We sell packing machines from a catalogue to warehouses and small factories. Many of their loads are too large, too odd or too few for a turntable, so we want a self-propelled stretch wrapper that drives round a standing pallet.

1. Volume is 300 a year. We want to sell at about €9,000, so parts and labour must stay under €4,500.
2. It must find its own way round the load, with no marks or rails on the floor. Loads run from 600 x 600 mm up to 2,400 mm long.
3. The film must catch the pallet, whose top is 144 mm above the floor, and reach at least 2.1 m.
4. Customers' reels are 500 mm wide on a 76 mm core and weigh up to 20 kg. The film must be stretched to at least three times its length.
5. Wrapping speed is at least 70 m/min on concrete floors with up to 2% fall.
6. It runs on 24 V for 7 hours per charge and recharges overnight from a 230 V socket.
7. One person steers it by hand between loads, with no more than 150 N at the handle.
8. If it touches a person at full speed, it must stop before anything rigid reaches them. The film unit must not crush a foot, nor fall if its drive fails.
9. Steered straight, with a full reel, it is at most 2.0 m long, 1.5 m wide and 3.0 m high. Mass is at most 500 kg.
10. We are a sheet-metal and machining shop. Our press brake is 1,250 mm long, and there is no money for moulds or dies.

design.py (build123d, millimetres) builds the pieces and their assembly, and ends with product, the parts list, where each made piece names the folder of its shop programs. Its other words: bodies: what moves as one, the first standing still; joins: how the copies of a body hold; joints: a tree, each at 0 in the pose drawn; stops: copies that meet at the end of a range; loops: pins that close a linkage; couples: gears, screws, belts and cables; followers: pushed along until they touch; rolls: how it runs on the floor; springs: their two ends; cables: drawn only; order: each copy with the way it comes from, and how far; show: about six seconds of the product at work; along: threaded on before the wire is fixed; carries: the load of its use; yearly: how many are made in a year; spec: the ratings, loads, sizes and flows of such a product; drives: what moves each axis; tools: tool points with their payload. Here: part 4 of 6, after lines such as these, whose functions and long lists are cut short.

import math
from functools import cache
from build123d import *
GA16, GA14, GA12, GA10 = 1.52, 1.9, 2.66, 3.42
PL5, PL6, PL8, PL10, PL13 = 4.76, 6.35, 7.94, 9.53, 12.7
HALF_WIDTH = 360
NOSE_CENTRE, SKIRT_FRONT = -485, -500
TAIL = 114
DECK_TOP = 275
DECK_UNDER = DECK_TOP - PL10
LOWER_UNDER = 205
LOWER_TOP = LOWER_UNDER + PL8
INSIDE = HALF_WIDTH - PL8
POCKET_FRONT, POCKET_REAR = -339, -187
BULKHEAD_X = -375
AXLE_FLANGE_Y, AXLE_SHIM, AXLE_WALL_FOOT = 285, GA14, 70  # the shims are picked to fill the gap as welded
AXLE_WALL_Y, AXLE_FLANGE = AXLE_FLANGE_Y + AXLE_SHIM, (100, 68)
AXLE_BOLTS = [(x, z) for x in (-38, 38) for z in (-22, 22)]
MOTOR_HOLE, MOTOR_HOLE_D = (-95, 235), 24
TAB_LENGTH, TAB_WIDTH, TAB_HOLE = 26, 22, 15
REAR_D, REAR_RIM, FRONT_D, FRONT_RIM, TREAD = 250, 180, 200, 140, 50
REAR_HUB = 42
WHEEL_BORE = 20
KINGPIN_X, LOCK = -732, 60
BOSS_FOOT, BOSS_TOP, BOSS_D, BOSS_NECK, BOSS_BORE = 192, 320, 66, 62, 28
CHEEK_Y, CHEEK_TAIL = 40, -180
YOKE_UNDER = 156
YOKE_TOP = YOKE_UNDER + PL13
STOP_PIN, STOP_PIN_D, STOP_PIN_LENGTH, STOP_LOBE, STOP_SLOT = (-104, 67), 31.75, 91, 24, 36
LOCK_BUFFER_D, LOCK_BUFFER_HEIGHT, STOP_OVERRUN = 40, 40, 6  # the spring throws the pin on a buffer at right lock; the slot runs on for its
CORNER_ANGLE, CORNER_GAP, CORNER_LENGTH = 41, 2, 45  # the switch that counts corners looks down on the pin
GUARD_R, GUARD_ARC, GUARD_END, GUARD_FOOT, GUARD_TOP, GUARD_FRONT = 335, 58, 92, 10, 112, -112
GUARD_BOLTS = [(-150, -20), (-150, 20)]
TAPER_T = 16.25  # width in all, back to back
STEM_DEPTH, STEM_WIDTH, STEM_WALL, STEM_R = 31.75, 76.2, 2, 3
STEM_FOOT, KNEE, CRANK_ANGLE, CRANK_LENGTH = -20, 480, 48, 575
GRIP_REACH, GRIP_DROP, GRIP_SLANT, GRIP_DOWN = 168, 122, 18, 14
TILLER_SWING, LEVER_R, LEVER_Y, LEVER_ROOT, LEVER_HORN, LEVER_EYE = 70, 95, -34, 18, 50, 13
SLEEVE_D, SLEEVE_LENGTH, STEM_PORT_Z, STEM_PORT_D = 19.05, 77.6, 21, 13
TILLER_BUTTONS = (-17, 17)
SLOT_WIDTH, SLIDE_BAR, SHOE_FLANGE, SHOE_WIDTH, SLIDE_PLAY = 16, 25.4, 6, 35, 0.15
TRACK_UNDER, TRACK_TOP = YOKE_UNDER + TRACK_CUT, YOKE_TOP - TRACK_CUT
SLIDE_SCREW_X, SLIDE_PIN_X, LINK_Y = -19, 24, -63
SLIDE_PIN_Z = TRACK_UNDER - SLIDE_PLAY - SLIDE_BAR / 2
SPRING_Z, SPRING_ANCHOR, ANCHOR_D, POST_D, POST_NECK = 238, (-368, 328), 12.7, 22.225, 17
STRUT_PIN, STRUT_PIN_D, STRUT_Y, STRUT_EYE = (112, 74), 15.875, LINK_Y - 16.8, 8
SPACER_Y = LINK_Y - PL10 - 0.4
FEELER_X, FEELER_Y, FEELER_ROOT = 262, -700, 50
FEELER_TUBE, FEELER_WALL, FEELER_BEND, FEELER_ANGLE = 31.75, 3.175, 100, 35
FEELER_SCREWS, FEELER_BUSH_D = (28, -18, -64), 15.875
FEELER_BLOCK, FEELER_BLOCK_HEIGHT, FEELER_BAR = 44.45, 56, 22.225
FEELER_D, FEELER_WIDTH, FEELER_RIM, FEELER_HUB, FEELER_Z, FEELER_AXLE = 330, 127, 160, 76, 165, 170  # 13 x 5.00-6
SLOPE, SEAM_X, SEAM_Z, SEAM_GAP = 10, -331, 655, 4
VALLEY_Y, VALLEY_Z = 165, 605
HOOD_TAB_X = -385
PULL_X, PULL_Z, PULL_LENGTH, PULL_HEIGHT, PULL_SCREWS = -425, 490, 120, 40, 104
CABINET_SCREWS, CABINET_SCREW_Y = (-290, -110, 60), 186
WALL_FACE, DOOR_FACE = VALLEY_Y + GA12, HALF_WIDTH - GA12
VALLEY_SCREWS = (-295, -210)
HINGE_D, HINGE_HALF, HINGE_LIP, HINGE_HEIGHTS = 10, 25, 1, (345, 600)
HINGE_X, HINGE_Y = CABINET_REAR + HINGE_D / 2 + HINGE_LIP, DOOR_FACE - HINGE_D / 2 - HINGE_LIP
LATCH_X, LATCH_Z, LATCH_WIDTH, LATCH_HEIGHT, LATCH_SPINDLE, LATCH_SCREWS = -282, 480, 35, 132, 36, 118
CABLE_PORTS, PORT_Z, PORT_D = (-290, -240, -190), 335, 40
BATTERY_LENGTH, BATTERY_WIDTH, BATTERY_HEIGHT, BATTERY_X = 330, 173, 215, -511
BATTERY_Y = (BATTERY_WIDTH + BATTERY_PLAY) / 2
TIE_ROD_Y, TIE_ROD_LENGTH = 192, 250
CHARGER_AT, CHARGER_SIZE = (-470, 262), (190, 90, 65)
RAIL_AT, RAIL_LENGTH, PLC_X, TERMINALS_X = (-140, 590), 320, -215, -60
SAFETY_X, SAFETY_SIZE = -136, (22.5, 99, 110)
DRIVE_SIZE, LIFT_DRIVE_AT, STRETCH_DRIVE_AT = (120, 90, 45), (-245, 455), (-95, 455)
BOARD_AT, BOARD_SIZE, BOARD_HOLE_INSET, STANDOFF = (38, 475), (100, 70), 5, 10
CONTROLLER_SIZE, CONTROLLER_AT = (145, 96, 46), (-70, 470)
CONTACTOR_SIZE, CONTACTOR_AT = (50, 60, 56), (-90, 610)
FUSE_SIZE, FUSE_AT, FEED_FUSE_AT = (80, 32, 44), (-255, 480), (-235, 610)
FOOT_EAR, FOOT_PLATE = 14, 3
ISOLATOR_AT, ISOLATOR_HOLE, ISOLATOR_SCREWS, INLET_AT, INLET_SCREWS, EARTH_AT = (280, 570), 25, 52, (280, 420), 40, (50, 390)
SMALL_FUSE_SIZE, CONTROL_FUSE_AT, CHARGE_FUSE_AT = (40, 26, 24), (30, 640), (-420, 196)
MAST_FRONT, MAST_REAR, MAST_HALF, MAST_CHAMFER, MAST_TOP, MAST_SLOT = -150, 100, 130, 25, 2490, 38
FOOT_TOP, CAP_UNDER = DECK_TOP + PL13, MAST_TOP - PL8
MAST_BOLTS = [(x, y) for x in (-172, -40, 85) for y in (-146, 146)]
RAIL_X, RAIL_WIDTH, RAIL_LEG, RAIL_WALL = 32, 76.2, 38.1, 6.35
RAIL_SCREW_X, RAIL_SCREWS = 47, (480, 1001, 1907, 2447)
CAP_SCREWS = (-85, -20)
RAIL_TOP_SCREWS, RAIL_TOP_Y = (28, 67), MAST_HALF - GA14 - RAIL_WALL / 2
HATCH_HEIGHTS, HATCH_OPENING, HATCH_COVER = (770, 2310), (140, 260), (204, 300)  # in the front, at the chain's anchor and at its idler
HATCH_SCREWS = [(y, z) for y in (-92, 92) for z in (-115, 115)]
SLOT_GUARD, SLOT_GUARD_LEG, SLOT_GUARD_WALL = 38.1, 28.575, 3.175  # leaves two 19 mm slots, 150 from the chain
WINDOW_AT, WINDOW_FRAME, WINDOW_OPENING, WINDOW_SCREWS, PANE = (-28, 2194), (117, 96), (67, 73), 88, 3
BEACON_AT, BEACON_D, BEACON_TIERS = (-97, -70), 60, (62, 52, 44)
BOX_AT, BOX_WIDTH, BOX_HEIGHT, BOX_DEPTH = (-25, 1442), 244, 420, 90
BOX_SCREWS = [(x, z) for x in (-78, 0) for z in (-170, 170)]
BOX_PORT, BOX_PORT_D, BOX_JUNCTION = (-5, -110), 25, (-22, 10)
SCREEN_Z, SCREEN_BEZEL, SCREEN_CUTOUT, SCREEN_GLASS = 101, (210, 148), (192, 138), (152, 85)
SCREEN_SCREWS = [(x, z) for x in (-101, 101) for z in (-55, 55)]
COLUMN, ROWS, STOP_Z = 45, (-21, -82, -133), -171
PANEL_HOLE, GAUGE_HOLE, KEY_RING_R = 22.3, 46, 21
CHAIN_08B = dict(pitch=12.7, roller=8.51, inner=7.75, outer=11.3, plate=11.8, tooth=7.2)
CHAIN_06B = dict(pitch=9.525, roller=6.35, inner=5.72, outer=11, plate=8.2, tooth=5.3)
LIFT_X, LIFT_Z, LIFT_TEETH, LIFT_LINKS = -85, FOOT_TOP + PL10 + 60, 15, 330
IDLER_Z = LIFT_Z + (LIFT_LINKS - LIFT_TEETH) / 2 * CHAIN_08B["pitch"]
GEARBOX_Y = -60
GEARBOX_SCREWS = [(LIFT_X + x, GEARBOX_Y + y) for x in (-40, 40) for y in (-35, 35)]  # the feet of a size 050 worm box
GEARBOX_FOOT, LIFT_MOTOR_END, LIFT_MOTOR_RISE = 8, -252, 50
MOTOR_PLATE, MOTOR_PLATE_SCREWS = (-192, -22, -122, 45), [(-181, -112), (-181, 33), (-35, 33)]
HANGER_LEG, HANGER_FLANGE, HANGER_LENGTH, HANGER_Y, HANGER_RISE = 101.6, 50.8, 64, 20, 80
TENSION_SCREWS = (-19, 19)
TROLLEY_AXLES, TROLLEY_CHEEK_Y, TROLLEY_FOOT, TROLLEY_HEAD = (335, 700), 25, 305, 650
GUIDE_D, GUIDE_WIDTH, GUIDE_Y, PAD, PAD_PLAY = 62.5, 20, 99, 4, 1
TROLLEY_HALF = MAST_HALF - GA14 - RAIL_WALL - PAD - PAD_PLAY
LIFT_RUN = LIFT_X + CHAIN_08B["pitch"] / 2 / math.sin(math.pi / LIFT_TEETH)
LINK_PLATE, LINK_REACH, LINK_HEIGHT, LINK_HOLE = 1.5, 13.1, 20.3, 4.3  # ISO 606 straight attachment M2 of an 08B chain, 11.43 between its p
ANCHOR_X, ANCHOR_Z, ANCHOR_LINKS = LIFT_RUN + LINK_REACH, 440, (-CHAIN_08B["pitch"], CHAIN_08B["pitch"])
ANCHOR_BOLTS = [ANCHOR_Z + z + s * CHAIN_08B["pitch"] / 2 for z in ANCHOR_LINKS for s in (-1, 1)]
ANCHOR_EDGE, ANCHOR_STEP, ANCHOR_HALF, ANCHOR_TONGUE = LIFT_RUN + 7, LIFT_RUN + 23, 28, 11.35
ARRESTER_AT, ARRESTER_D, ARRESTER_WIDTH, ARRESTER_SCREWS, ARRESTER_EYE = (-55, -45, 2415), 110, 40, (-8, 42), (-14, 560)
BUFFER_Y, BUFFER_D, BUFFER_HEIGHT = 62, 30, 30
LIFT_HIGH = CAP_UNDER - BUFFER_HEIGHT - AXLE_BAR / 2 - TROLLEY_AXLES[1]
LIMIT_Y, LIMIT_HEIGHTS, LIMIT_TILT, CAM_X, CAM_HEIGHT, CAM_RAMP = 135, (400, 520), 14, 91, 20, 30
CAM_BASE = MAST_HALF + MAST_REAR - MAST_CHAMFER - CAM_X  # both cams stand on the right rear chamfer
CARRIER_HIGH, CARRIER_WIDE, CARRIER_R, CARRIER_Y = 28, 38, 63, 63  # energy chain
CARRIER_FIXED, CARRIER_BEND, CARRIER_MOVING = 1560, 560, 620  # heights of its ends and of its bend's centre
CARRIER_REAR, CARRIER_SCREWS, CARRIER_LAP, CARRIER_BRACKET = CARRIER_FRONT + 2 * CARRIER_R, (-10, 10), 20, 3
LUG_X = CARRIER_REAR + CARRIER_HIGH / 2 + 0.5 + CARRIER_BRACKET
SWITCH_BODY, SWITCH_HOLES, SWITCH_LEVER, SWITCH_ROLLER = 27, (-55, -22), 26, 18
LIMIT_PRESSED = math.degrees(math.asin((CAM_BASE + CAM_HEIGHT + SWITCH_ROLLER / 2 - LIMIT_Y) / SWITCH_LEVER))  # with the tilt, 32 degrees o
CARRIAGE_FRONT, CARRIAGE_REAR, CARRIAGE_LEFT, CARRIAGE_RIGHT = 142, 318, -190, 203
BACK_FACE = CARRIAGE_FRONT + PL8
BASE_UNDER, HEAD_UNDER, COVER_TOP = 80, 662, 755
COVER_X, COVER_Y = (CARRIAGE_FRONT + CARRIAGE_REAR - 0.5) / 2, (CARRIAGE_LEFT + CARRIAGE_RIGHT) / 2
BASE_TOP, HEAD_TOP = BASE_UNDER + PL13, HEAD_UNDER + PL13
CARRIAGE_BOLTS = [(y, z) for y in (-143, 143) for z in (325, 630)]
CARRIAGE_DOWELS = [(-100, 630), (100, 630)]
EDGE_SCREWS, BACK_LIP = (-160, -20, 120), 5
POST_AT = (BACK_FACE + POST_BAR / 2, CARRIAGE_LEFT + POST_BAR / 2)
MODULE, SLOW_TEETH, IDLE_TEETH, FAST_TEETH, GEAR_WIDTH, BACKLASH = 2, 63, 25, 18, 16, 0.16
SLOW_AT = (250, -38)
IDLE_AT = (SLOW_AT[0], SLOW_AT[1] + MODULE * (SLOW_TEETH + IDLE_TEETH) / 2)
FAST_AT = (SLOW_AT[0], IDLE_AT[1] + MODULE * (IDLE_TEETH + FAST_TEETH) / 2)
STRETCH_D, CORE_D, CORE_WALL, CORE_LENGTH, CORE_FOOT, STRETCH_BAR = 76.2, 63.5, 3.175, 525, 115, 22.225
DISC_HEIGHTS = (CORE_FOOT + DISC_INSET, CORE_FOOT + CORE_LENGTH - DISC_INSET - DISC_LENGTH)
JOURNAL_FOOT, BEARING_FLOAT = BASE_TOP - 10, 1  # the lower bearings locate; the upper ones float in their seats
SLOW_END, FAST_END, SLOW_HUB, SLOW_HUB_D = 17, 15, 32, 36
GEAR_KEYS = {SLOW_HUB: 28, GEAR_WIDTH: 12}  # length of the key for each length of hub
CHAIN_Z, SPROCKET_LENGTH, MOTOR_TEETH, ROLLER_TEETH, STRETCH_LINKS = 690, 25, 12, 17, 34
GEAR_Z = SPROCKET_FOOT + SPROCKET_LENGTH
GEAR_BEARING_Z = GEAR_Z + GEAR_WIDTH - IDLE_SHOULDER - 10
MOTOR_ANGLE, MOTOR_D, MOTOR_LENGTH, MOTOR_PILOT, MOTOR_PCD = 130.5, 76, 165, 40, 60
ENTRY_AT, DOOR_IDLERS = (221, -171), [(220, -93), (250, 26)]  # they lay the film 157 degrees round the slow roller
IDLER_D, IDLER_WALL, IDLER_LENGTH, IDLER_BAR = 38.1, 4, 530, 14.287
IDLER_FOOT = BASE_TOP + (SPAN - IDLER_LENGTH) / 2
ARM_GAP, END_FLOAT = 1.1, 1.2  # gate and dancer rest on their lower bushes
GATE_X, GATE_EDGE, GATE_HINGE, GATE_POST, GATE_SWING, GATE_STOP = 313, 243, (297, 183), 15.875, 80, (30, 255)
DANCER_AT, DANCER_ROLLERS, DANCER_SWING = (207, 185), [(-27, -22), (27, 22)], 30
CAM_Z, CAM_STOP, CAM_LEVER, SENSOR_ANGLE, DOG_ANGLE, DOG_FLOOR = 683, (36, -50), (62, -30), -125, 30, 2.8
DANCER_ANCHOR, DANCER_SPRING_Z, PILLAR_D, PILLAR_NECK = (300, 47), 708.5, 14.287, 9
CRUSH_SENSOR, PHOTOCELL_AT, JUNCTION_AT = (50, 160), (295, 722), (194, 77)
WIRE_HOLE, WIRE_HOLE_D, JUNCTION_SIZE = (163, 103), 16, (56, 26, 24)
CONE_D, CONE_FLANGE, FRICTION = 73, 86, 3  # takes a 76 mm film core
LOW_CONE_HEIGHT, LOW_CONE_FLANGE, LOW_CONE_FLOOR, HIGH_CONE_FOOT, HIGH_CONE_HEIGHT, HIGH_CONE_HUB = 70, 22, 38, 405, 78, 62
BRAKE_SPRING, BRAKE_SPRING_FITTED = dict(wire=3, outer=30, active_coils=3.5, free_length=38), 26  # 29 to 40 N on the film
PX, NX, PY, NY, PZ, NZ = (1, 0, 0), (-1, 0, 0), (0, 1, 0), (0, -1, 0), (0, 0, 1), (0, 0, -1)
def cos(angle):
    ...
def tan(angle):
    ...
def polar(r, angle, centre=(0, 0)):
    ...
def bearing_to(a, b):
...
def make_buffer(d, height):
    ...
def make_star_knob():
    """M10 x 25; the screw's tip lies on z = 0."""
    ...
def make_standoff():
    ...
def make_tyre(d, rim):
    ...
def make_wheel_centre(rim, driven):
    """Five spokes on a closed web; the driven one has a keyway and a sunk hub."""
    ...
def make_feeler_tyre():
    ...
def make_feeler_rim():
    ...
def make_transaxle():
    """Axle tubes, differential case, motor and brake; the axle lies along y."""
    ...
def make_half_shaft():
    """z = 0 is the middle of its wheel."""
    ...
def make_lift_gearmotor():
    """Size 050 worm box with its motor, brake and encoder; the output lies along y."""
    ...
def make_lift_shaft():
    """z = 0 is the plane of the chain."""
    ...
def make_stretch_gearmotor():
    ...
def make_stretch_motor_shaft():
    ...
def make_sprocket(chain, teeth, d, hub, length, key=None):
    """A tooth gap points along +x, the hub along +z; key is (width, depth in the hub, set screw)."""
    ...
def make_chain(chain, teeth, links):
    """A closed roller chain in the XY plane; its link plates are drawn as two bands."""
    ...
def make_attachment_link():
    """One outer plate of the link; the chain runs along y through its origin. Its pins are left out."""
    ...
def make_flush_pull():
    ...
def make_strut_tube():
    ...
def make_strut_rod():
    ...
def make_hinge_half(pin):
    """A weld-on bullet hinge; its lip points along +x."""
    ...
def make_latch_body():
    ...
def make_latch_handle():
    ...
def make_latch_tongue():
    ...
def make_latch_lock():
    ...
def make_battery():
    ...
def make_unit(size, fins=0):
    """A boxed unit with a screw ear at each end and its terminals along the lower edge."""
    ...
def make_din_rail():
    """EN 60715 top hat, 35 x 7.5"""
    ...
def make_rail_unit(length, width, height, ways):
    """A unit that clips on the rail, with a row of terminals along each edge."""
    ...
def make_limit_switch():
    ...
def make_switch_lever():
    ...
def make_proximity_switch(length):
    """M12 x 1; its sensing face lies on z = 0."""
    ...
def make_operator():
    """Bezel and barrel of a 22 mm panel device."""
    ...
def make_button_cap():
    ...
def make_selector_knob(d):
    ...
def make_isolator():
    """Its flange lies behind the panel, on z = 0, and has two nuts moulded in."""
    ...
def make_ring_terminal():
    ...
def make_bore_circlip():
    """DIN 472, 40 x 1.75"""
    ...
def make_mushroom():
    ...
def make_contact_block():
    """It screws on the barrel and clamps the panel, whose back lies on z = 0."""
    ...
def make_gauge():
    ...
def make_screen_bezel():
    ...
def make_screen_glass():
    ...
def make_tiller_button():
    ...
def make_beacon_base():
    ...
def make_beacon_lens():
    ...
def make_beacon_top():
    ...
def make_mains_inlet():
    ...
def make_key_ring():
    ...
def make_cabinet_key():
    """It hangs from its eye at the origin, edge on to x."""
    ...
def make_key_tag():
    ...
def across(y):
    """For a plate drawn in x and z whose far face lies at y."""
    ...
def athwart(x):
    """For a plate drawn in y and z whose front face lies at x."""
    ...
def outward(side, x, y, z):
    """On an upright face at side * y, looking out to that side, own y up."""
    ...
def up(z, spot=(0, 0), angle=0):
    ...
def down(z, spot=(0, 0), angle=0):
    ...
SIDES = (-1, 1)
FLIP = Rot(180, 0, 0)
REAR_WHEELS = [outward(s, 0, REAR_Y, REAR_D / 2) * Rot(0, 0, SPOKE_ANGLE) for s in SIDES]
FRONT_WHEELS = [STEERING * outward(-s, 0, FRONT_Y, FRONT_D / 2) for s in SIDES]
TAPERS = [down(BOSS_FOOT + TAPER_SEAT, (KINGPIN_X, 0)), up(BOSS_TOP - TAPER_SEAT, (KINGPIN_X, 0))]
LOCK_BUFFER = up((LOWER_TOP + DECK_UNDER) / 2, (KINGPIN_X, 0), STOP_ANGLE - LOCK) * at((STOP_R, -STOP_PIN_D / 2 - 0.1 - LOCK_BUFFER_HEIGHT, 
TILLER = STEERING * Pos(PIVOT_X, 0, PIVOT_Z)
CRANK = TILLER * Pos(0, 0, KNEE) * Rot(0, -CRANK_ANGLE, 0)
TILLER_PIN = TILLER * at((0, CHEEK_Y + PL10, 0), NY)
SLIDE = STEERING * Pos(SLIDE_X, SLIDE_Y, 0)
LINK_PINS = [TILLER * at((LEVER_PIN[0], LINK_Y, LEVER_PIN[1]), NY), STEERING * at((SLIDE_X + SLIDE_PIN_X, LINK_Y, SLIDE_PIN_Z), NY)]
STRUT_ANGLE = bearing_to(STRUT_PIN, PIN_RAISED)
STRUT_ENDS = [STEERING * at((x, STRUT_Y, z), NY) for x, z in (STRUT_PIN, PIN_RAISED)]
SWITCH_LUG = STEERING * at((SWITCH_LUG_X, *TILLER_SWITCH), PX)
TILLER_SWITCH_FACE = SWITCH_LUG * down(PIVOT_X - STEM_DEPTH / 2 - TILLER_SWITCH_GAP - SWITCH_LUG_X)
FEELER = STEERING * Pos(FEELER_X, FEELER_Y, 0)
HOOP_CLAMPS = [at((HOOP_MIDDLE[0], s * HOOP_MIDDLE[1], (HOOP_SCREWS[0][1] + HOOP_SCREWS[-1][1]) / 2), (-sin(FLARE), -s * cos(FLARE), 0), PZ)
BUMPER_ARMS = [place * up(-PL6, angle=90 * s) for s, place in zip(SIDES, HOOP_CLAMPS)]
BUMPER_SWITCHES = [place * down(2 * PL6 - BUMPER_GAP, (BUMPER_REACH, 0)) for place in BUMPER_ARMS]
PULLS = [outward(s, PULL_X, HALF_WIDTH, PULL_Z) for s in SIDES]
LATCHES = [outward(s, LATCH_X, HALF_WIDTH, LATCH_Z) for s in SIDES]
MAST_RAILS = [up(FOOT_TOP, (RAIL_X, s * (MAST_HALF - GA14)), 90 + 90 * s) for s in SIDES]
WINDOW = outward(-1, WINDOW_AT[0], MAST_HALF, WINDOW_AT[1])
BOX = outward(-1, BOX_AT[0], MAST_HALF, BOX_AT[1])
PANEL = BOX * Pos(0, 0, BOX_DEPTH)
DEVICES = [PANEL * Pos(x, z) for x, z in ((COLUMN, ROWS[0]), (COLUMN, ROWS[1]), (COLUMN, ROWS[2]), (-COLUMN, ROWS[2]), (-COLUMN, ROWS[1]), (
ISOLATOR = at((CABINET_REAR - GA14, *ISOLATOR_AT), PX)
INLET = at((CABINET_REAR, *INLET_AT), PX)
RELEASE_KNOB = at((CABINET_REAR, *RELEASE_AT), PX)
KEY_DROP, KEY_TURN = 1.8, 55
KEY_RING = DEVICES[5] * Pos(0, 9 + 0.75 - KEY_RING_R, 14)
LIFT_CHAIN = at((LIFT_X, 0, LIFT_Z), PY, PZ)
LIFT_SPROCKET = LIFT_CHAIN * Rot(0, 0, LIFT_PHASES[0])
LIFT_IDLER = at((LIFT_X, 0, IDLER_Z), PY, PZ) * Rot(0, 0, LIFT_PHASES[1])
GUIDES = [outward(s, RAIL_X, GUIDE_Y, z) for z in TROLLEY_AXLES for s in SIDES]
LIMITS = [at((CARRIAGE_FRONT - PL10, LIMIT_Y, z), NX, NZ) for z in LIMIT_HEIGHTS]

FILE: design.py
HATCHES = [at((MAST_FRONT, 0, z), NX, NY) for z in HATCH_HEIGHTS]
CARRIER_END = at((LUG_X, CARRIER_Y, CARRIER_MOVING), NX, NY)
LIMIT_ROLLERS, RAMP_LENGTH = [z - SWITCH_LEVER * cos(LIMIT_PRESSED) for z in LIMIT_HEIGHTS], CAM_HEIGHT / tan(CAM_RAMP)
STRETCH_CHAIN = up(CHAIN_Z, SLOW_AT, MOTOR_ANGLE)
STRETCH_PHASES = [MOTOR_ANGLE + a for a in chain_pins(CHAIN_06B, (ROLLER_TEETH, MOTOR_TEETH), STRETCH_LINKS)[1:]]
SLOW_ANGLE = STRETCH_PHASES[0]
IDLE_ANGLE = 270 + 180 / IDLE_TEETH - (SLOW_ANGLE - 90) * SLOW_TEETH / IDLE_TEETH
FAST_ANGLE = 270 + 180 / FAST_TEETH - (IDLE_ANGLE - 90) * IDLE_TEETH / FAST_TEETH
STRETCH = [(SLOW_AT, SLOW_ANGLE), (FAST_AT, FAST_ANGLE)]
ARM_IDLERS = [*DOOR_IDLERS, *shifted(DANCER_AT, DANCER_ROLLERS)]
IDLERS = [ENTRY_AT, *ARM_IDLERS]
IDLER_PLACES = [up(0, ENTRY_AT), *(up(-END_FLOAT / 2, spot) for spot in ARM_IDLERS)]
IDLER_BEARINGS = [place * up(z) for place in IDLER_PLACES for z in (IDLER_FOOT + 1, IDLER_FOOT + IDLER_LENGTH - 11)]
STRETCH_BEARINGS = [up(z, spot) for z in (JOURNAL_FOOT, HEAD_UNDER) for spot in (SLOW_AT, FAST_AT)]
DANCER_ANGLE = bearing_to((0, 0), DANCER_ROLLERS[1])
POSTS = (POST_AT, GATE_HINGE)
COVER = down(COVER_TOP, (COVER_X, COVER_Y))
PHOTOCELL = outward(1, PHOTOCELL_AT[0], CARRIAGE_RIGHT + GA16 + 0.5, PHOTOCELL_AT[1])
DANCER_SENSOR = SENSOR_BRACKET * at((0, 0, CAM_Z + PL13 / 2 - HEAD_TOP + 2), PX, PZ)
SPRING_PIN_Z = DANCER_SPRING_Z + 8.5
LOW_CONE_Z = BASE_TOP + FRICTION + GA12
COLLAR_Z = LOW_CONE_Z + LOW_CONE_FLOOR + 3 + BRAKE_SPRING_FITTED
REEL_TOP = HIGH_CONE_FOOT + HIGH_CONE_HUB + 0.4
BATTERY_TOP = DECK_TOP + GA14 + BATTERY_HEIGHT
RELAY_BOARD = outward(-1, BOARD_AT[0], WALL_FACE, BOARD_AT[1])


def wall(side, spot, height=0):
    return outward(side, spot[0], WALL_FACE + height, spot[1])


def hooked(a, b, radius):
    """The place of a spring that runs from a post of that radius at a toward b."""
    way = (Vector(b) - Vector(a)).normalized()
    return at(tuple(Vector(a) + way * radius), tuple(way), PZ)


if __name__ == "__main__":
    tab, feeler_bush, bumper_arm, small_fuse = make_tab(), make_feeler_bush(), make_bumper_arm(), make_unit(SMALL_FUSE_SIZE)
    skirt, pocket_wall, axle_wall, cheek = make_skirt(), make_pocket_wall(), make_axle_wall(), make_yoke_cheek()
    half_shaft, cup, cone, grip, clamp = make_half_shaft(), make_taper_outer_ring(), make_taper_inner_ring(), make_tiller_grip(), make_hoop_clamp()
    switch, lever, scoop, pull, clinch = make_limit_switch(), make_switch_lever(), make_scoop_cheek(), make_flush_pull(), make_clinch_nut(4)
    door, hinge_pin, hinge_socket = make_cabinet_door(), make_hinge_half(True), make_hinge_half(False)
    latch, handle, tongue, lock = make_latch_body(), make_latch_handle(), make_latch_tongue(), make_latch_lock()
    battery, rod, standoff, button, buffer, cam = make_battery(), make_tie_rod(), make_standoff(), make_tiller_button(), make_buffer(BUFFER_D, BUFFER_HEIGHT), make_limit_cam()
    axle, trolley_cheek, roller, pad = make_trolley_axle(), make_trolley_cheek(), make_guide_roller(), make_guide_pad()
    core, sleeve, disc, dancer_arm, shim = make_roller_core(), make_roller_sleeve(), make_roller_disc(), make_dancer_arm(), make_axle_shim()
    tube, shaft, entry_spacer, arm_spacer, journal = make_idler_tube(), make_idler_shaft(), make_entry_spacer(), make_arm_spacer(), make_roller_journal()
    drive, junction, key, hatch, attachment = make_unit(DRIVE_SIZE, 9), make_unit(JUNCTION_SIZE), make_cabinet_key(), make_hatch_cover(), make_attachment_link()
    assembly = Compound(children=[
        up(DECK_UNDER) * make_deck(),  # Deck-1
        up(LOWER_UNDER) * make_lower_deck(),  # Lower deck-1
        *[across(y) * skirt for y in (-INSIDE, HALF_WIDTH)],  # Skirt
        up(LOWER_TOP, (NOSE_CENTRE, 0)) * make_nose_band(),  # Nose band-1
        *[up(LOWER_TOP) * athwart(x) * pocket_wall for x in (POCKET_FRONT - PL6, POCKET_REAR)],  # Pocket wall
        athwart(BULKHEAD_X) * make_bulkhead(),  # Bulkhead-1
        *[across(y) * axle_wall for y in (-AXLE_WALL_Y, AXLE_WALL_Y + PL10)],  # Axle wall
        athwart(TAIL - PL8) * make_tail_plate(),  # Tail plate-1
        up(BOSS_FOOT, (KINGPIN_X, 0)) * make_kingpin_boss(),  # Kingpin boss-1
        up(LOWER_TOP, SPRING_ANCHOR) * make_spring_anchor(),  # Spring anchor-1
        LOCK_BUFFER * up(-PL10) * make_buffer_lug(),  # Buffer lug-1
        LOCK_BUFFER * make_buffer(LOCK_BUFFER_D, LOCK_BUFFER_HEIGHT),  # Steering buffer-1
        up(DECK_TOP, (BATTERY_X, 0)) * make_battery_tray(),  # Battery tray-1
        *[at((HOOD_TAB_X, s * (HALF_WIDTH - GA16 - 0.3), DECK_TOP), (0, -s, 0), PZ) * tab for s in SIDES],  # Tab
        *[at((x, s * VALLEY_Y, VALLEY_Z - GA14), NZ, (0, -s, 0)) * tab for s in SIDES for x in VALLEY_SCREWS],  # Tab
        *[outward(s, SEAM_X + GA14, HALF_WIDTH - 21, LATCH_Z + LATCH_SPINDLE) * Rot(0, 0, 90 + 90 * s) * tab for s in SIDES],  # Tab
        *[at((x, s * (MAST_HALF - GA14), CAP_UNDER), (0, -s, 0), NZ) * tab for s in SIDES for x in CAP_SCREWS],  # Tab
        *[PANEL * at((math.copysign(BOX_WIDTH / 2 - GA16, x), y, -GA16), NZ, (-math.copysign(1, x), 0, 0)) * tab for x, y in FACE_SCREWS],  # Tab
        at((NOSE_CENTRE - HALF_WIDTH + GA16 + 0.17, 0, DECK_TOP), PX, PZ) * tab,  # Tab-17
        *[at((MAST_REAR - SLOT_GUARD_WALL, 0, z), NX, way) * tab for z, way in ((FOOT_TOP, PZ), (CAP_UNDER, NZ))],  # Tab
        up(REAR_D / 2) * make_transaxle(),  # Transaxle-1
        *[place * half_shaft for place in REAR_WHEELS],  # Half shaft
        *[outward(s, 0, AXLE_FLANGE_Y, REAR_D / 2) * shim for s in SIDES],  # Axle shim
        *[outward(s, x, AXLE_WALL_Y + PL10, REAR_D / 2 + z) * make_cap_screw(8, 25) for s in SIDES for x, z in AXLE_BOLTS],  # Axle screw
        *[place * Pos(0, 0, -2) * make_key(WHEEL_BORE, 6, 6, 28, 3.5) for place in REAR_WHEELS],  # Wheel key
        *[place * make_wheel_centre(REAR_RIM, True) for place in REAR_WHEELS],  # Rear wheel centre
        *[place * make_tyre(REAR_D, REAR_RIM) for place in REAR_WHEELS],  # Rear tyre
        *[place * Pos(0, 0, 2 - TREAD / 2 + REAR_HUB) * make_washer(9, 44, 3) for place in REAR_WHEELS],  # Wheel washer
        *[place * Pos(0, 0, 5 - TREAD / 2 + REAR_HUB) * make_hex_bolt(8, 20) for place in REAR_WHEELS],  # Wheel bolt

        STEERING * up(YOKE_UNDER) * make_yoke_plate(),  # Yoke plate-1
        *[STEERING * across(y) * cheek for y in (CHEEK_Y + PL10, -CHEEK_Y)],  # Yoke cheek
        STEERING * up(GUARD_TOP) * make_yoke_tail(),  # Yoke tail-1
        STEERING * up(YOKE_UNDER) * make_kingpin(),  # Kingpin-1
        STEERING * at((0, 0, FRONT_D / 2), PY) * make_front_axle(),  # Front axle-1
        STEERING * up(YOKE_TOP, STOP_PIN) * make_stop_pin(),  # Stop pin-1
        TILLER * Rot(0, TILLER_SWING, 0) * at((TILLER_STOP[0], 0, TILLER_STOP[1]), PY) * make_tiller_stop(),  # Tiller stop-1
        *[place * cup for place in TAPERS],  # Taper cup
        *[place * cone for place in TAPERS],  # Taper cone
        TAPERS[1] * Pos(0, 0, TAPER_T) * make_lock_nut(),  # Lock nut-1
        up(BOSS_TOP, (KINGPIN_X, 0)) * make_dust_cap(),  # Dust cap-1
        *[place * make_wheel_centre(FRONT_RIM, False) for place in FRONT_WHEELS],  # Front wheel centre
        *[place * make_tyre(FRONT_D, FRONT_RIM) for place in FRONT_WHEELS],  # Front tyre
        *[place * Pos(0, 0, TREAD / 2 + 0.25) * make_circlip(20) for place in FRONT_WHEELS],  # Wheel circlip
        FEELER * down(FEELER_Z - FEELER_HUB / 2 - 0.05) * make_circlip(20),  # Wheel circlip-3
        STEERING * make_guard_wall(),  # Guard wall-1
        STEERING * up(GUARD_TOP - GA10) * make_guard_plate(),  # Guard plate-1
        *[STEERING * down(GUARD_TOP - GA10, spot) * make_cap_screw(10, 16) for spot in GUARD_BOLTS],  # Guard screw
        STEERING * make_bumper_hoop(),  # Bumper hoop-1
        *[STEERING * place * clamp for place in HOOP_CLAMPS],  # Hoop clamp
        *[STEERING * place * make_button_screw(6, 12) for place in hoop_screw_places()],  # Hoop screw
        *[STEERING * place * bumper_arm for place in BUMPER_ARMS],  # Bumper arm
        *[STEERING * place * make_proximity_switch(45) for place in BUMPER_SWITCHES],  # Bumper switch
        TILLER * make_tiller_stem(),  # Tiller stem-1
        CRANK * make_tiller_crank(),  # Tiller crank-1
        TILLER * at((-STEM_DEPTH / 2, 0, STEM_PORT_Z), NX) * make_grommet(STEM_PORT_D, STEM_WALL),  # Tiller grommet-1
        *[CRANK * at((0, s * STEM_WIDTH / 2, CRANK_LENGTH - GRIP_DOWN), (-s, 0, 0), (0, s, 0)) * grip for s in SIDES],  # Tiller grip
        CRANK * up(CRANK_LENGTH) * make_switch_plate(),  # Switch plate-1
        *[CRANK * Pos(0, y, CRANK_LENGTH + PL6) * button for y in TILLER_BUTTONS],  # Tiller button
        TILLER * at((0, 0, 0), PY) * make_tiller_sleeve(),  # Tiller sleeve-1
        TILLER * across(LEVER_Y + PL10) * make_tiller_lever(),  # Tiller lever-1
        TILLER * at((LEVER_PIN[0], LEVER_Y, LEVER_PIN[1]), NY) * make_lever_boss(),  # Lever boss-1
        *[TILLER * outward(s, 0, SLEEVE_LENGTH / 2, 0) * make_flanged_bush(12) for s in SIDES],  # Small bush
        TILLER_PIN * make_tiller_pin(),  # Tiller pin-1
        TILLER_PIN * Pos(0, 0, 2 * (CHEEK_Y + PL10) + 0.45) * make_circlip(12),  # Small circlip-1
        LINK_PINS[1] * up(0.2, angle=bearing_to((0, 0), (LINK_RUN, LINK_RISE))) * make_slide_link(),  # Slide link-1
        LINK_PINS[1] * make_shoulder_screw(8, 10),  # Link screw-1
        LINK_PINS[0] * make_shoulder_screw(12, 25),  # Strut screw-1
        LINK_PINS[0] * up(LINK_Y - SPACER_Y) * make_link_spacer(),  # Link spacer-1
        STRUT_ENDS[0] * make_strut_pin(),  # Strut pin-1
        STRUT_ENDS[0] * up(STRUT_EYE / 2 + 0.1, angle=STRUT_ANGLE) * make_strut_tube(),  # Gas spring tube-1
        STRUT_ENDS[1] * up(STRUT_EYE / 2 + 0.1, angle=STRUT_ANGLE + 180) * make_strut_rod(),  # Gas spring rod-1
        STRUT_ENDS[0] * up(STRUT_EYE + 0.25) * make_circlip(12),  # Small circlip-2
        SWITCH_LUG * make_switch_lug(),  # Switch lug-1
        TILLER_SWITCH_FACE * make_proximity_switch(45),  # Tiller switch-1
        SLIDE * up(TRACK_TOP) * make_slide_shoe(),  # Slide shoe-1
        SLIDE * up(SLIDE_PIN_Z) * make_slide_block(),  # Slide block-1
        SLIDE * up(TRACK_TOP + SHOE_FLANGE) * make_spring_post(),  # Spring post-1
        SLIDE * up(SPRING_Z + 6.5) * make_cap_screw(10, 110),  # Post screw-1
        SLIDE * Pos(SLIDE_SCREW_X, 0, TRACK_TOP + SHOE_FLANGE) * make_cap_screw(6, 35),  # Shoe screw-1
        hooked(STEERING_POST, (*SPRING_ANCHOR, SPRING_Z), POST_D / 2) * make_steering_spring(),  # Steering spring-1
        STEERING * at((FEELER_X, FEELER_ROOT, YOKE_TOP + FEELER_TUBE / 2), NX, NY) * make_feeler_arm(),  # Feeler arm-1
        *[STEERING * Pos(FEELER_X, y, YOKE_TOP) * feeler_bush for y in FEELER_SCREWS],  # Feeler bush
        *[STEERING * Pos(FEELER_X, y, YOKE_TOP + FEELER_TUBE) * make_cap_screw(8, 45) for y in FEELER_SCREWS],  # Feeler screw
        FEELER * up(FEELER_CLAMP_Z) * make_feeler_clamp(),  # Feeler clamp-1
        FEELER * at((0, -FEELER_BAR / 2, FEELER_CLAMP_Z), NY) * make_star_knob(),  # Star knob-1
        FEELER * up(FEELER_Z + FEELER_HUB / 2 + 0.4) * make_feeler_axle(),  # Feeler axle-1
        FEELER * up(FEELER_Z) * make_feeler_rim(),  # Feeler rim-1
        FEELER * up(FEELER_Z) * make_feeler_tyre(),  # Feeler tyre-1

        Location() * make_hood_wall(),  # Hood wall-1
        Location((NOSE_CENTRE, 0, roof(NOSE_CENTRE)), (0, -SLOPE, 0)) * make_hood_top(),  # Hood top-1
        *[across(y) * scoop for y in (-VALLEY_Y, VALLEY_Y + GA16)],  # Scoop cheek
        *[place * pull for place in PULLS],  # Flush pull
        *[place * down(-GA16, (s * PULL_SCREWS / 2, 0)) * clinch for place in PULLS for s in SIDES],  # Clinch nut
        *[place * Pos(s * PULL_SCREWS / 2, 0, 1.5) * make_button_screw(4, 6) for place in PULLS for s in SIDES],  # Pull screw
        at((NOSE_CENTRE - HALF_WIDTH, 0, DECK_TOP + TAB_HOLE), NX) * make_button_screw(5, 8),  # Hood screw-1
        Location() * make_left_cabinet_shell(),  # Left cabinet shell-1
        Location() * make_right_cabinet_shell(),  # Right cabinet shell-1
        Location() * make_left_cabinet_wall(),  # Left cabinet wall-1
        Location() * make_right_cabinet_wall(),  # Right cabinet wall-1
        *[Pos(x, s * CABINET_SCREW_Y, DECK_TOP + GA12) * make_cap_screw(6, 12) for s in SIDES for x in CABINET_SCREWS],  # Cabinet screw
        *[wall(s, (x, PORT_Z)) * make_grommet(PORT_D, GA12) for s in SIDES for x in CABLE_PORTS],  # Wall grommet
        up(DECK_TOP, MOTOR_HOLE) * make_cable_bush(MOTOR_HOLE_D, PL10),  # Cable bush-1
        *[across(y) * door for y in (-DOOR_FACE, HALF_WIDTH)],  # Cabinet door
        *[up(z, (HINGE_X, s * HINGE_Y), 180) * hinge_pin for s in SIDES for z in HINGE_HEIGHTS],  # Hinge pin
        *[up(z, (HINGE_X, s * HINGE_Y), 90 * s) * hinge_socket for s in SIDES for z in HINGE_HEIGHTS],  # Hinge socket
        *[place * latch for place in LATCHES],  # Latch body
        *[place * Pos(0, LATCH_SPINDLE) * handle for place in LATCHES],  # Latch handle
        *[place * up(-21.05, (0, LATCH_SPINDLE), 90 - 90 * s) * tongue for s, place in zip(SIDES, LATCHES)],  # Latch tongue
        *[place * Pos(0, -49, 7) * lock for place in LATCHES],  # Latch lock
        *[place * down(-GA12, (0, s * LATCH_SCREWS / 2)) * make_cap_screw(4, 8) for place in LATCHES for s in SIDES],  # Latch screw
        up(VALLEY_Z - GA14) * make_valley_cover(),  # Valley cover-1
        *[Pos(x, s * (VALLEY_Y - TAB_HOLE), VALLEY_Z) * make_button_screw(5, 8) for s in SIDES for x in VALLEY_SCREWS],  # Cover screw

        *[up(DECK_TOP + GA14, (BATTERY_X, s * BATTERY_Y)) * battery for s in SIDES],  # Battery
        up(BATTERY_TOP, (BATTERY_X, 0)) * make_battery_clamp(),  # Battery clamp-1
        *[up(DECK_UNDER + TIE_ROD_LENGTH, (BATTERY_X, s * TIE_ROD_Y)) * rod for s in SIDES],  # Tie rod
        *[up(BATTERY_TOP + GA12, (BATTERY_X, s * TIE_ROD_Y)) * make_nut(8, 13, 6.8) for s in SIDES],  # Nut M8
        up(DECK_TOP, CHARGER_AT) * make_unit(CHARGER_SIZE, 13),  # Charger-1
        wall(-1, RAIL_AT) * make_din_rail(),  # DIN rail-1
        wall(-1, (PLC_X, RAIL_AT[1])) * make_rail_unit(130, 90, 82, 16),  # PLC-1
        wall(-1, (TERMINALS_X, RAIL_AT[1])) * make_rail_unit(120, 56, 50, 15),  # Terminal row-1
        wall(-1, (SAFETY_X, RAIL_AT[1])) * make_rail_unit(*SAFETY_SIZE, 3),  # Safety relay-1
        *[wall(-1, spot) * drive for spot in (LIFT_DRIVE_AT, STRETCH_DRIVE_AT)],  # Motor drive
        wall(1, CONTROLLER_AT) * make_unit(CONTROLLER_SIZE, 11),  # Traction controller-1
        wall(1, CONTACTOR_AT) * make_unit(CONTACTOR_SIZE),  # Main contactor-1
        wall(1, FUSE_AT) * make_unit(FUSE_SIZE),  # Main fuse-1
        wall(1, FEED_FUSE_AT) * make_unit(FUSE_SIZE),  # Feed fuse-1
        *[wall(1, spot, FOOT_PLATE) * make_cap_screw(4, 8) for spot in FEED_FUSE_SCREWS],  # Feed fuse screw
        RELEASE_KNOB * make_release_knob(),  # Brake release knob-1
        wall(1, CONTROL_FUSE_AT) * small_fuse,  # Control fuse-1
        up(DECK_TOP, CHARGE_FUSE_AT) * small_fuse,  # Charge fuse-1
        wall(1, EARTH_AT) * make_washer(5.3, 10, 0.6),  # Earth washer-1
        wall(1, EARTH_AT, 0.6) * make_ring_terminal(),  # Earth lug-1
        wall(1, EARTH_AT, 1.4) * make_button_screw(5, 8),  # Earth screw-1
        *[wall(-1, spot, -GA12) * FLIP * clinch for spot in LEFT_WALL_SCREWS + DIN_RAIL_SCREWS],  # Clinch nut
        *[wall(1, spot, -GA12) * FLIP * clinch for spot in RIGHT_WALL_SCREWS],  # Clinch nut
        *[BOX * down(-GA14, spot) * clinch for spot in ears(JUNCTION_SIZE, BOX_JUNCTION)],  # Clinch nut
        WINDOW * down(-GA14, (-WINDOW_SCREWS / 2, 0)) * clinch,  # Clinch nut-21
        *[wall(1, spot, -GA12) * FLIP * clinch for spot in FEED_FUSE_SCREWS],  # Clinch nut
        *[RELAY_BOARD * down(-GA12, spot) * make_clinch_nut(3) for spot in BOARD_HOLES],  # Small clinch nut
        *[INLET * down(-GA14, (s * INLET_SCREWS / 2, 0)) * make_clinch_nut(3) for s in SIDES],  # Small clinch nut
        *[BOX * down(-GA14, spot) * make_clinch_nut(5) for spot in BOX_SCREWS],  # Large clinch nut
        wall(1, EARTH_AT, -GA12) * FLIP * make_clinch_nut(5),  # Large clinch nut-5

        *[place * down(-GA14, spot) * make_clinch_nut(5) for place in HATCHES for spot in HATCH_SCREWS],  # Large clinch nut
        *[up(DECK_TOP + FOOT_PLATE, spot) * make_cap_screw(4, 8) for spot in ears(CHARGER_SIZE, CHARGER_AT) + ears(SMALL_FUSE_SIZE, CHARGE_FUSE_AT)],  # Unit screw
        *[wall(-1, spot, FOOT_PLATE) * make_cap_screw(4, 8) for spot in LEFT_WALL_SCREWS],  # Unit screw
        *[wall(1, spot, FOOT_PLATE) * make_cap_screw(4, 8) for spot in RIGHT_WALL_SCREWS],  # Unit screw
        *[wall(-1, spot, 1) * make_cap_screw(4, 8) for spot in DIN_RAIL_SCREWS],  # Unit screw
        *[RELAY_BOARD * Pos(x, y) * standoff for x, y in BOARD_HOLES],  # Standoff
        RELAY_BOARD * up(STANDOFF) * make_relay_board(),  # Relay board-1
        *[RELAY_BOARD * Pos(x, y, STANDOFF + 1.6) * make_cap_screw(3, 6) for x, y in BOARD_HOLES],  # Screw M3
        INLET * make_mains_inlet(),  # Mains inlet-1
        *[INLET * Pos(s * INLET_SCREWS / 2, 0, 3) * make_cap_screw(3, 8) for s in SIDES],  # Inlet screw
        ISOLATOR * make_isolator(),  # Isolator-1
        *[ISOLATOR * Pos(s * ISOLATOR_SCREWS / 2, 0, GA14) * make_button_screw(5, 8) for s in SIDES],  # Isolator screw
        up(CORNER_Z, CORNER_SENSOR) * make_proximity_switch(CORNER_LENGTH),  # Corner sensor-1
        up(DECK_TOP, CORNER_SENSOR) * make_nut(12, 18, 6),  # Sensor nut-1

        up(DECK_TOP) * make_mast_foot(),  # Mast foot-1
        Location() * make_lower_left_shell(),  # Lower left shell-1
        Location() * make_lower_right_shell(),  # Lower right shell-1
        Location() * make_upper_left_shell(),  # Upper left shell-1
        Location() * make_upper_right_shell(),  # Upper right shell-1
        MAST_RAILS[0] * make_left_rail(),  # Left rail-1
        MAST_RAILS[1] * make_right_rail(),  # Right rail-1
        at((CAM_X, CAM_BASE, LIMIT_ROLLERS[0] + RAMP_LENGTH + 1), PX, NZ) * cam,  # Limit cam-1
        at((CAM_X + PL6, CAM_BASE, LIMIT_ROLLERS[1] + LIFT_HIGH - RAMP_LENGTH - 5), NX, PZ) * cam,  # Limit cam-2
        *[outward(s, RAIL_SCREW_X, MAST_HALF, z) * make_button_screw(6, 8) for s in SIDES for z in RAIL_SCREWS],  # Rail screw
        up(FOOT_TOP, (MAST_REAR, 0), 90) * make_slot_guard(),  # Slot guard-1
        *[at((MAST_REAR, 0, z), PX) * make_button_screw(5, 10) for z in (FOOT_TOP + TAB_HOLE, CAP_UNDER - TAB_HOLE)],  # Slot guard screw
        *[up(FOOT_TOP, spot) * make_cap_screw(10, 25) for spot in MAST_BOLTS],  # Mast screw
        up(CAP_UNDER) * make_mast_cap(),  # Mast cap-1
        *[up(MAST_TOP, (x, s * RAIL_TOP_Y)) * make_cap_screw(4, 16) for s in SIDES for x in RAIL_TOP_SCREWS],  # Mast cap screw
        *[place * hatch for place in HATCHES],  # Hatch cover
        *[place * up(GA14, spot) * make_button_screw(5, 8) for place in HATCHES for spot in HATCH_SCREWS],  # Hatch screw
        *[outward(s, x, MAST_HALF, CAP_UNDER - TAB_HOLE) * make_button_screw(5, 8) for s in SIDES for x in CAP_SCREWS],  # Cover screw
        *[place(z, (RAIL_X, s * BUFFER_Y)) * buffer for place, z in ((up, FOOT_TOP), (down, CAP_UNDER)) for s in SIDES],  # Buffer
        up(MAST_TOP, BEACON_AT) * make_beacon_base(),  # Beacon base-1
        up(MAST_TOP + BEACON_TIERS[0], BEACON_AT) * make_beacon_lens(),  # Beacon lens-1
        up(MAST_TOP + sum(BEACON_TIERS[:2]), BEACON_AT) * make_beacon_top(),  # Beacon top-1
        WINDOW * make_window_pane(),  # Window pane-1
        WINDOW * up(PANE) * make_window_frame(),  # Window frame-1
        *[WINDOW * Pos(s * WINDOW_SCREWS / 2, 0, PANE + GA12) * make_button_screw(4, 12) for s in SIDES],  # Window screw
        BOX * make_control_box(),  # Control box-1
        *[BOX * Pos(x, y, GA16) * make_button_screw(5, 8) for x, y in BOX_SCREWS],  # Cover screw
        BOX * Pos(*BOX_PORT, GA16) * make_grommet(BOX_PORT_D, GA16 + GA14),  # Box grommet-1
        PANEL * up(-GA16) * make_control_face(),  # Control face-1
        *[PANEL * Pos(x, y) * make_button_screw(5, 8) for x, y in FACE_SCREWS],  # Cover screw
        PANEL * Pos(0, SCREEN_Z) * make_screen_bezel(),  # Touch screen-1
        PANEL * Pos(0, SCREEN_Z, 5) * make_screen_glass(),  # Screen glass-1
        *[PANEL * down(-GA16, (x, SCREEN_Z + y)) * make_cap_screw(3, 6) for x, y in SCREEN_SCREWS],  # Screw M3
        PANEL * Pos(-COLUMN, ROWS[0]) * make_gauge(),  # Battery gauge-1
        PANEL * down(-GA16, (-COLUMN, ROWS[0])) * make_nut(GAUGE_HOLE - 1, 52, 6),  # Gauge nut-1
        DEVICES[0] * make_operator(),  # Lamp barrel-1
        DEVICES[0] * up(9) * make_button_cap(),  # Lamp lens-1
        *[place * make_operator() for place in DEVICES[1:4]],  # Button barrel
        DEVICES[1] * up(9) * make_button_cap(),  # Reset button-1
        DEVICES[2] * up(9) * make_button_cap(),  # Stop button-1
        DEVICES[3] * up(9) * make_button_cap(),  # Start button-1
        DEVICES[4] * make_operator(),  # Selector barrel-1
        DEVICES[4] * up(9) * make_selector_knob(25),  # Selector knob-1
        DEVICES[5] * make_operator(),  # Emergency stop barrel-1
        DEVICES[5] * up(9) * make_mushroom(),  # Emergency stop head-1
        *[place * up(-GA16) * make_contact_block() for place in DEVICES],  # Contact block
        KEY_RING * make_key_ring(),  # Key ring-1
        *[KEY_RING * Pos(*polar(KEY_RING_R, 270 + a)) * Pos(0, -KEY_DROP) * Rot(0, KEY_TURN, 0) * key for a in (-14, 14)],  # Cabinet key
        KEY_RING * Pos(0, -KEY_RING_R - KEY_DROP) * Rot(0, KEY_TURN, 0) * make_key_tag(),  # Key tag-1

        Pos(LIFT_X, GEARBOX_Y, LIFT_Z) * make_lift_gearmotor(),  # Lift gearmotor-1
        LIFT_SPROCKET * make_lift_shaft(),  # Lift shaft-1
        up(FOOT_TOP) * make_motor_plate(),  # Motor plate-1
        *[up(FOOT_TOP + PL10, spot) * make_cap_screw(8, 20) for spot in MOTOR_PLATE_SCREWS],  # Motor plate screw
        *[down(FOOT_TOP, spot) * make_sunk_screw(8, 25) for spot in GEARBOX_SCREWS],  # Gearbox screw
        *[up(FOOT_TOP + PL10 + GEARBOX_FOOT, spot) * make_nut(8, 13, 6.8) for spot in GEARBOX_SCREWS],  # Nut M8
        LIFT_SPROCKET * up(11) * make_key(25, 8, 7, 20, 4),  # Lift key-1
        LIFT_SPROCKET * make_sprocket(CHAIN_08B, LIFT_TEETH, 25, 45, 28, (8, 3.3, 6)),  # Lift sprocket-1
        LIFT_SPROCKET * at((0, 22.5, 14), PY) * make_set_screw(6, 10),  # Set screw M6x10-1
        LIFT_CHAIN * make_chain(CHAIN_08B, (LIFT_TEETH, LIFT_TEETH), LIFT_LINKS),  # Lift chain-1
        down(IDLER_Z + HANGER_RISE, (LIFT_X, HANGER_Y + PL10)) * make_idler_hanger(),  # Idler hanger-1
        at((LIFT_X, HANGER_Y, IDLER_Z), NY) * make_idler_stud(),  # Idler stud-1
        at((LIFT_X, HANGER_Y + PL10, IDLER_Z), PY) * make_cap_screw(10, 20),  # Stud screw-1
        LIFT_IDLER * up(-6) * make_inner_ring(17, 40, 12),  # Idler sprocket ring-1
        LIFT_IDLER * make_sprocket(CHAIN_08B, LIFT_TEETH, 24.45, 42, 11.4),  # Idler sprocket-1
        at((LIFT_X, -6.05, IDLER_Z), NY) * make_circlip(17),  # Bearing circlip-1
        *[down(IDLER_Z + HANGER_RISE - PL10, (LIFT_X + x, 0)) * make_hex_bolt(8, 90) for x in TENSION_SCREWS],  # Tension bolt
        *[up(MAST_TOP + z, (LIFT_X + x, 0)) * make_nut(8, 13, 6.8) for z in (0, 6.8) for x in TENSION_SCREWS],  # Nut M8
        Pos(*ARRESTER_AT) * make_load_arrester(),  # Load arrester-1
        *[up(MAST_TOP, (ARRESTER_AT[0] + x, ARRESTER_AT[1])) * make_cap_screw(8, 20) for x in ARRESTER_SCREWS],  # Arrester screw
        *[at((RAIL_X, 0, z), PY) * axle for z in TROLLEY_AXLES],  # Trolley axle
        *[across(y) * trolley_cheek for y in (-TROLLEY_CHEEK_Y, TROLLEY_CHEEK_Y + PL10)],  # Trolley cheek
        athwart(CARRIAGE_FRONT - PL10) * make_trolley_face(),  # Trolley face-1
        across(PL13 / 2) * make_chain_anchor(),  # Chain anchor-1
        *[across(y) * Pos(LIFT_RUN, ANCHOR_Z + z) * attachment for y in (-ANCHOR_TONGUE / 2, ANCHOR_TONGUE / 2 + LINK_PLATE) for z in ANCHOR_LINKS],  # Attachment link
        *[outward(-1, ANCHOR_X, ANCHOR_TONGUE / 2 + LINK_PLATE, z) * make_cap_screw(4, 20) for z in ANCHOR_BOLTS],  # Anchor screw
        *[outward(1, ANCHOR_X, ANCHOR_TONGUE / 2 + LINK_PLATE, z) * make_locking_nut() for z in ANCHOR_BOLTS],  # Anchor nut
        athwart(LUG_X) * make_cable_lug(),  # Cable lug-1
        Location() * make_energy_chain(),  # Energy chain-1
        CARRIER_END * make_carrier_bracket(),  # Carrier bracket-1
        *[at((MAST_FRONT, CARRIER_Y + y, CARRIER_FIXED - CARRIER_LAP), NX) * make_button_screw(5, 8) for y in CARRIER_SCREWS],  # Carrier screw
        *[CARRIER_END * up(CARRIER_BRACKET, (y, CARRIER_LAP)) * make_button_screw(5, 8) for y in CARRIER_SCREWS],  # Carrier screw
        *[place * roller for place in GUIDES],  # Guide roller
        *[place * make_inner_ring(17, 40, 12) for place in GUIDES],  # Guide inner ring
        *[place * make_outer_ring(17, 40, 12) for place in GUIDES],  # Guide outer ring
        *[place * up(12.05) * make_bore_circlip() for place in GUIDES],  # Bore circlip
        *[place * up(12.05) * make_circlip(17) for place in GUIDES],  # Bearing circlip
        *[place * up(TROLLEY_HALF - GUIDE_Y) * pad for place in GUIDES],  # Guide pad
        *[place * switch for place in LIMITS],  # Limit switch
        *[place * up(SWITCH_BODY, angle=angle) * lever for angle, place in zip((-LIMIT_PRESSED, LIMIT_TILT), LIMITS)],  # Switch lever
        *[place * Pos(x, 0, SWITCH_BODY) * make_cap_screw(4, 35) for place in LIMITS for x in SWITCH_HOLES],  # Limit switch screw

        athwart(CARRIAGE_FRONT) * make_back_plate(),  # Back plate-1
        up(BASE_UNDER) * make_base_plate(),  # Base plate-1
        up(HEAD_UNDER) * make_head_plate(),  # Head plate-1
        up(HEAD_TOP, WIRE_HOLE) * make_cable_bush(WIRE_HOLE_D, PL13),  # Head bush-1
        up(BASE_TOP, POST_AT) * make_corner_post(),  # Corner post-1
        up(BASE_TOP, GATE_HINGE) * make_hinge_post(),  # Hinge post-1
        *[place(z, spot) * make_sunk_screw(6, 25) for place, z in ((down, BASE_UNDER), (up, HEAD_TOP)) for spot in POSTS],  # Plate screw
        down(HEAD_UNDER, DANCER_ANCHOR) * make_sunk_screw(6, 25),  # Plate screw-5
        down(HEAD_UNDER, IDLE_AT) * make_sunk_screw(10, 25),  # Gear stud screw-1
        *[at((CARRIAGE_FRONT, y, z + PL13 / 2), NX) * make_sunk_screw(6, 20) for z in (BASE_UNDER, HEAD_UNDER) for y in EDGE_SCREWS],  # Edge screw
        *[at((BACK_FACE, y, z), NX) * make_dowel(8, 16) for y, z in CARRIAGE_DOWELS],  # Carriage dowel
        *[at((CARRIAGE_FRONT - PL10, y, z), NX) * make_cap_screw(8, 20) for y, z in CARRIAGE_BOLTS],  # Carriage screw
        *[place * make_inner_ring(17, 35, 10) for place in STRETCH_BEARINGS],  # Roller inner ring
        *[place * make_outer_ring(17, 35, 10) for place in STRETCH_BEARINGS],  # Roller outer ring
        up(DISC_HEIGHTS[1], *STRETCH[0]) * make_slow_shaft(),  # Slow shaft-1
        up(DISC_HEIGHTS[1], *STRETCH[1]) * make_fast_shaft(),  # Fast shaft-1
        *[up(JOURNAL_FOOT, spot) * journal for spot, _ in STRETCH],  # Roller journal
        *[up(CORE_FOOT, spot) * core for spot, _ in STRETCH],  # Roller core
        *[up(z, spot) * disc for spot, _ in STRETCH for z in DISC_HEIGHTS],  # Roller disc
        *[up(CORE_FOOT + 5, spot) * sleeve for spot, _ in STRETCH],  # Roller sleeve
        up(HEAD_UNDER, MOTOR_AT) * make_stretch_gearmotor(),  # Stretch gearmotor-1
        up(HEAD_UNDER, MOTOR_AT, STRETCH_PHASES[1]) * make_stretch_motor_shaft(),  # Stretch motor shaft-1
        *[up(HEAD_TOP, spot) * make_cap_screw(5, 20) for spot in MOTOR_SCREWS],  # Motor screw
        up(GEAR_Z - SPROCKET_LENGTH / 2, *STRETCH[0]) * Pos((SLOW_END - 14) / 2, 0) * make_key(14, 5, 5, 20, 3),  # Sprocket key-1
        up(GEAR_Z - SPROCKET_LENGTH / 2, MOTOR_AT, STRETCH_PHASES[1]) * make_key(14, 5, 5, 20, 3),  # Sprocket key-2
        up(CHAIN_Z, *STRETCH[0]) * make_sprocket(CHAIN_06B, ROLLER_TEETH, SLOW_END, 37, SPROCKET_LENGTH, (5, 2.3, 6)),  # Roller sprocket-1
        up(CHAIN_Z, *STRETCH[0]) * at((0, 18.49, SPROCKET_LENGTH / 2), PY) * make_set_screw(6, 10),  # Set screw M6x10-2
        up(CHAIN_Z, MOTOR_AT, STRETCH_PHASES[1]) * make_sprocket(CHAIN_06B, MOTOR_TEETH, 14, 26, SPROCKET_LENGTH, (5, 2.3, 6)),  # Motor sprocket-1
        up(CHAIN_Z, MOTOR_AT, STRETCH_PHASES[1]) * at((0, 13, SPROCKET_LENGTH / 2), PY) * make_set_screw(6, 6),  # Set screw M6x6-1
        STRETCH_CHAIN * make_chain(CHAIN_06B, (ROLLER_TEETH, MOTOR_TEETH), STRETCH_LINKS),  # Stretch chain-1
        up(GEAR_Z + SLOW_HUB / 2, *STRETCH[0]) * make_key(SLOW_END, 5, 5, GEAR_KEYS[SLOW_HUB], 3),  # Slow gear key-1
        up(GEAR_Z + GEAR_WIDTH / 2, *STRETCH[1]) * make_key(FAST_END, 5, 5, GEAR_KEYS[GEAR_WIDTH], 3),  # Gear key-1
        up(GEAR_Z, *STRETCH[0]) * make_slow_gear(),  # Slow gear-1
        up(GEAR_Z, *STRETCH[1]) * make_fast_gear(),  # Fast gear-1
        up(GEAR_Z + SLOW_HUB + 0.05, SLOW_AT) * make_circlip(SLOW_END),  # Bearing circlip-6
        up(GEAR_Z + GEAR_WIDTH + 0.05, FAST_AT) * make_circlip(FAST_END),  # Gear circlip-1
        up(HEAD_TOP, IDLE_AT) * make_gear_stud(),  # Gear stud-1
        up(GEAR_Z, IDLE_AT, IDLE_ANGLE) * make_idle_gear(),  # Idle gear-1
        up(GEAR_BEARING_Z, IDLE_AT) * make_inner_ring(12, 32, 10),  # Gear inner ring-1
        up(GEAR_BEARING_Z, IDLE_AT) * make_outer_ring(12, 32, 10),  # Gear outer ring-1
        up(GEAR_BEARING_Z + 10.05, IDLE_AT) * make_circlip(12),  # Small circlip-3
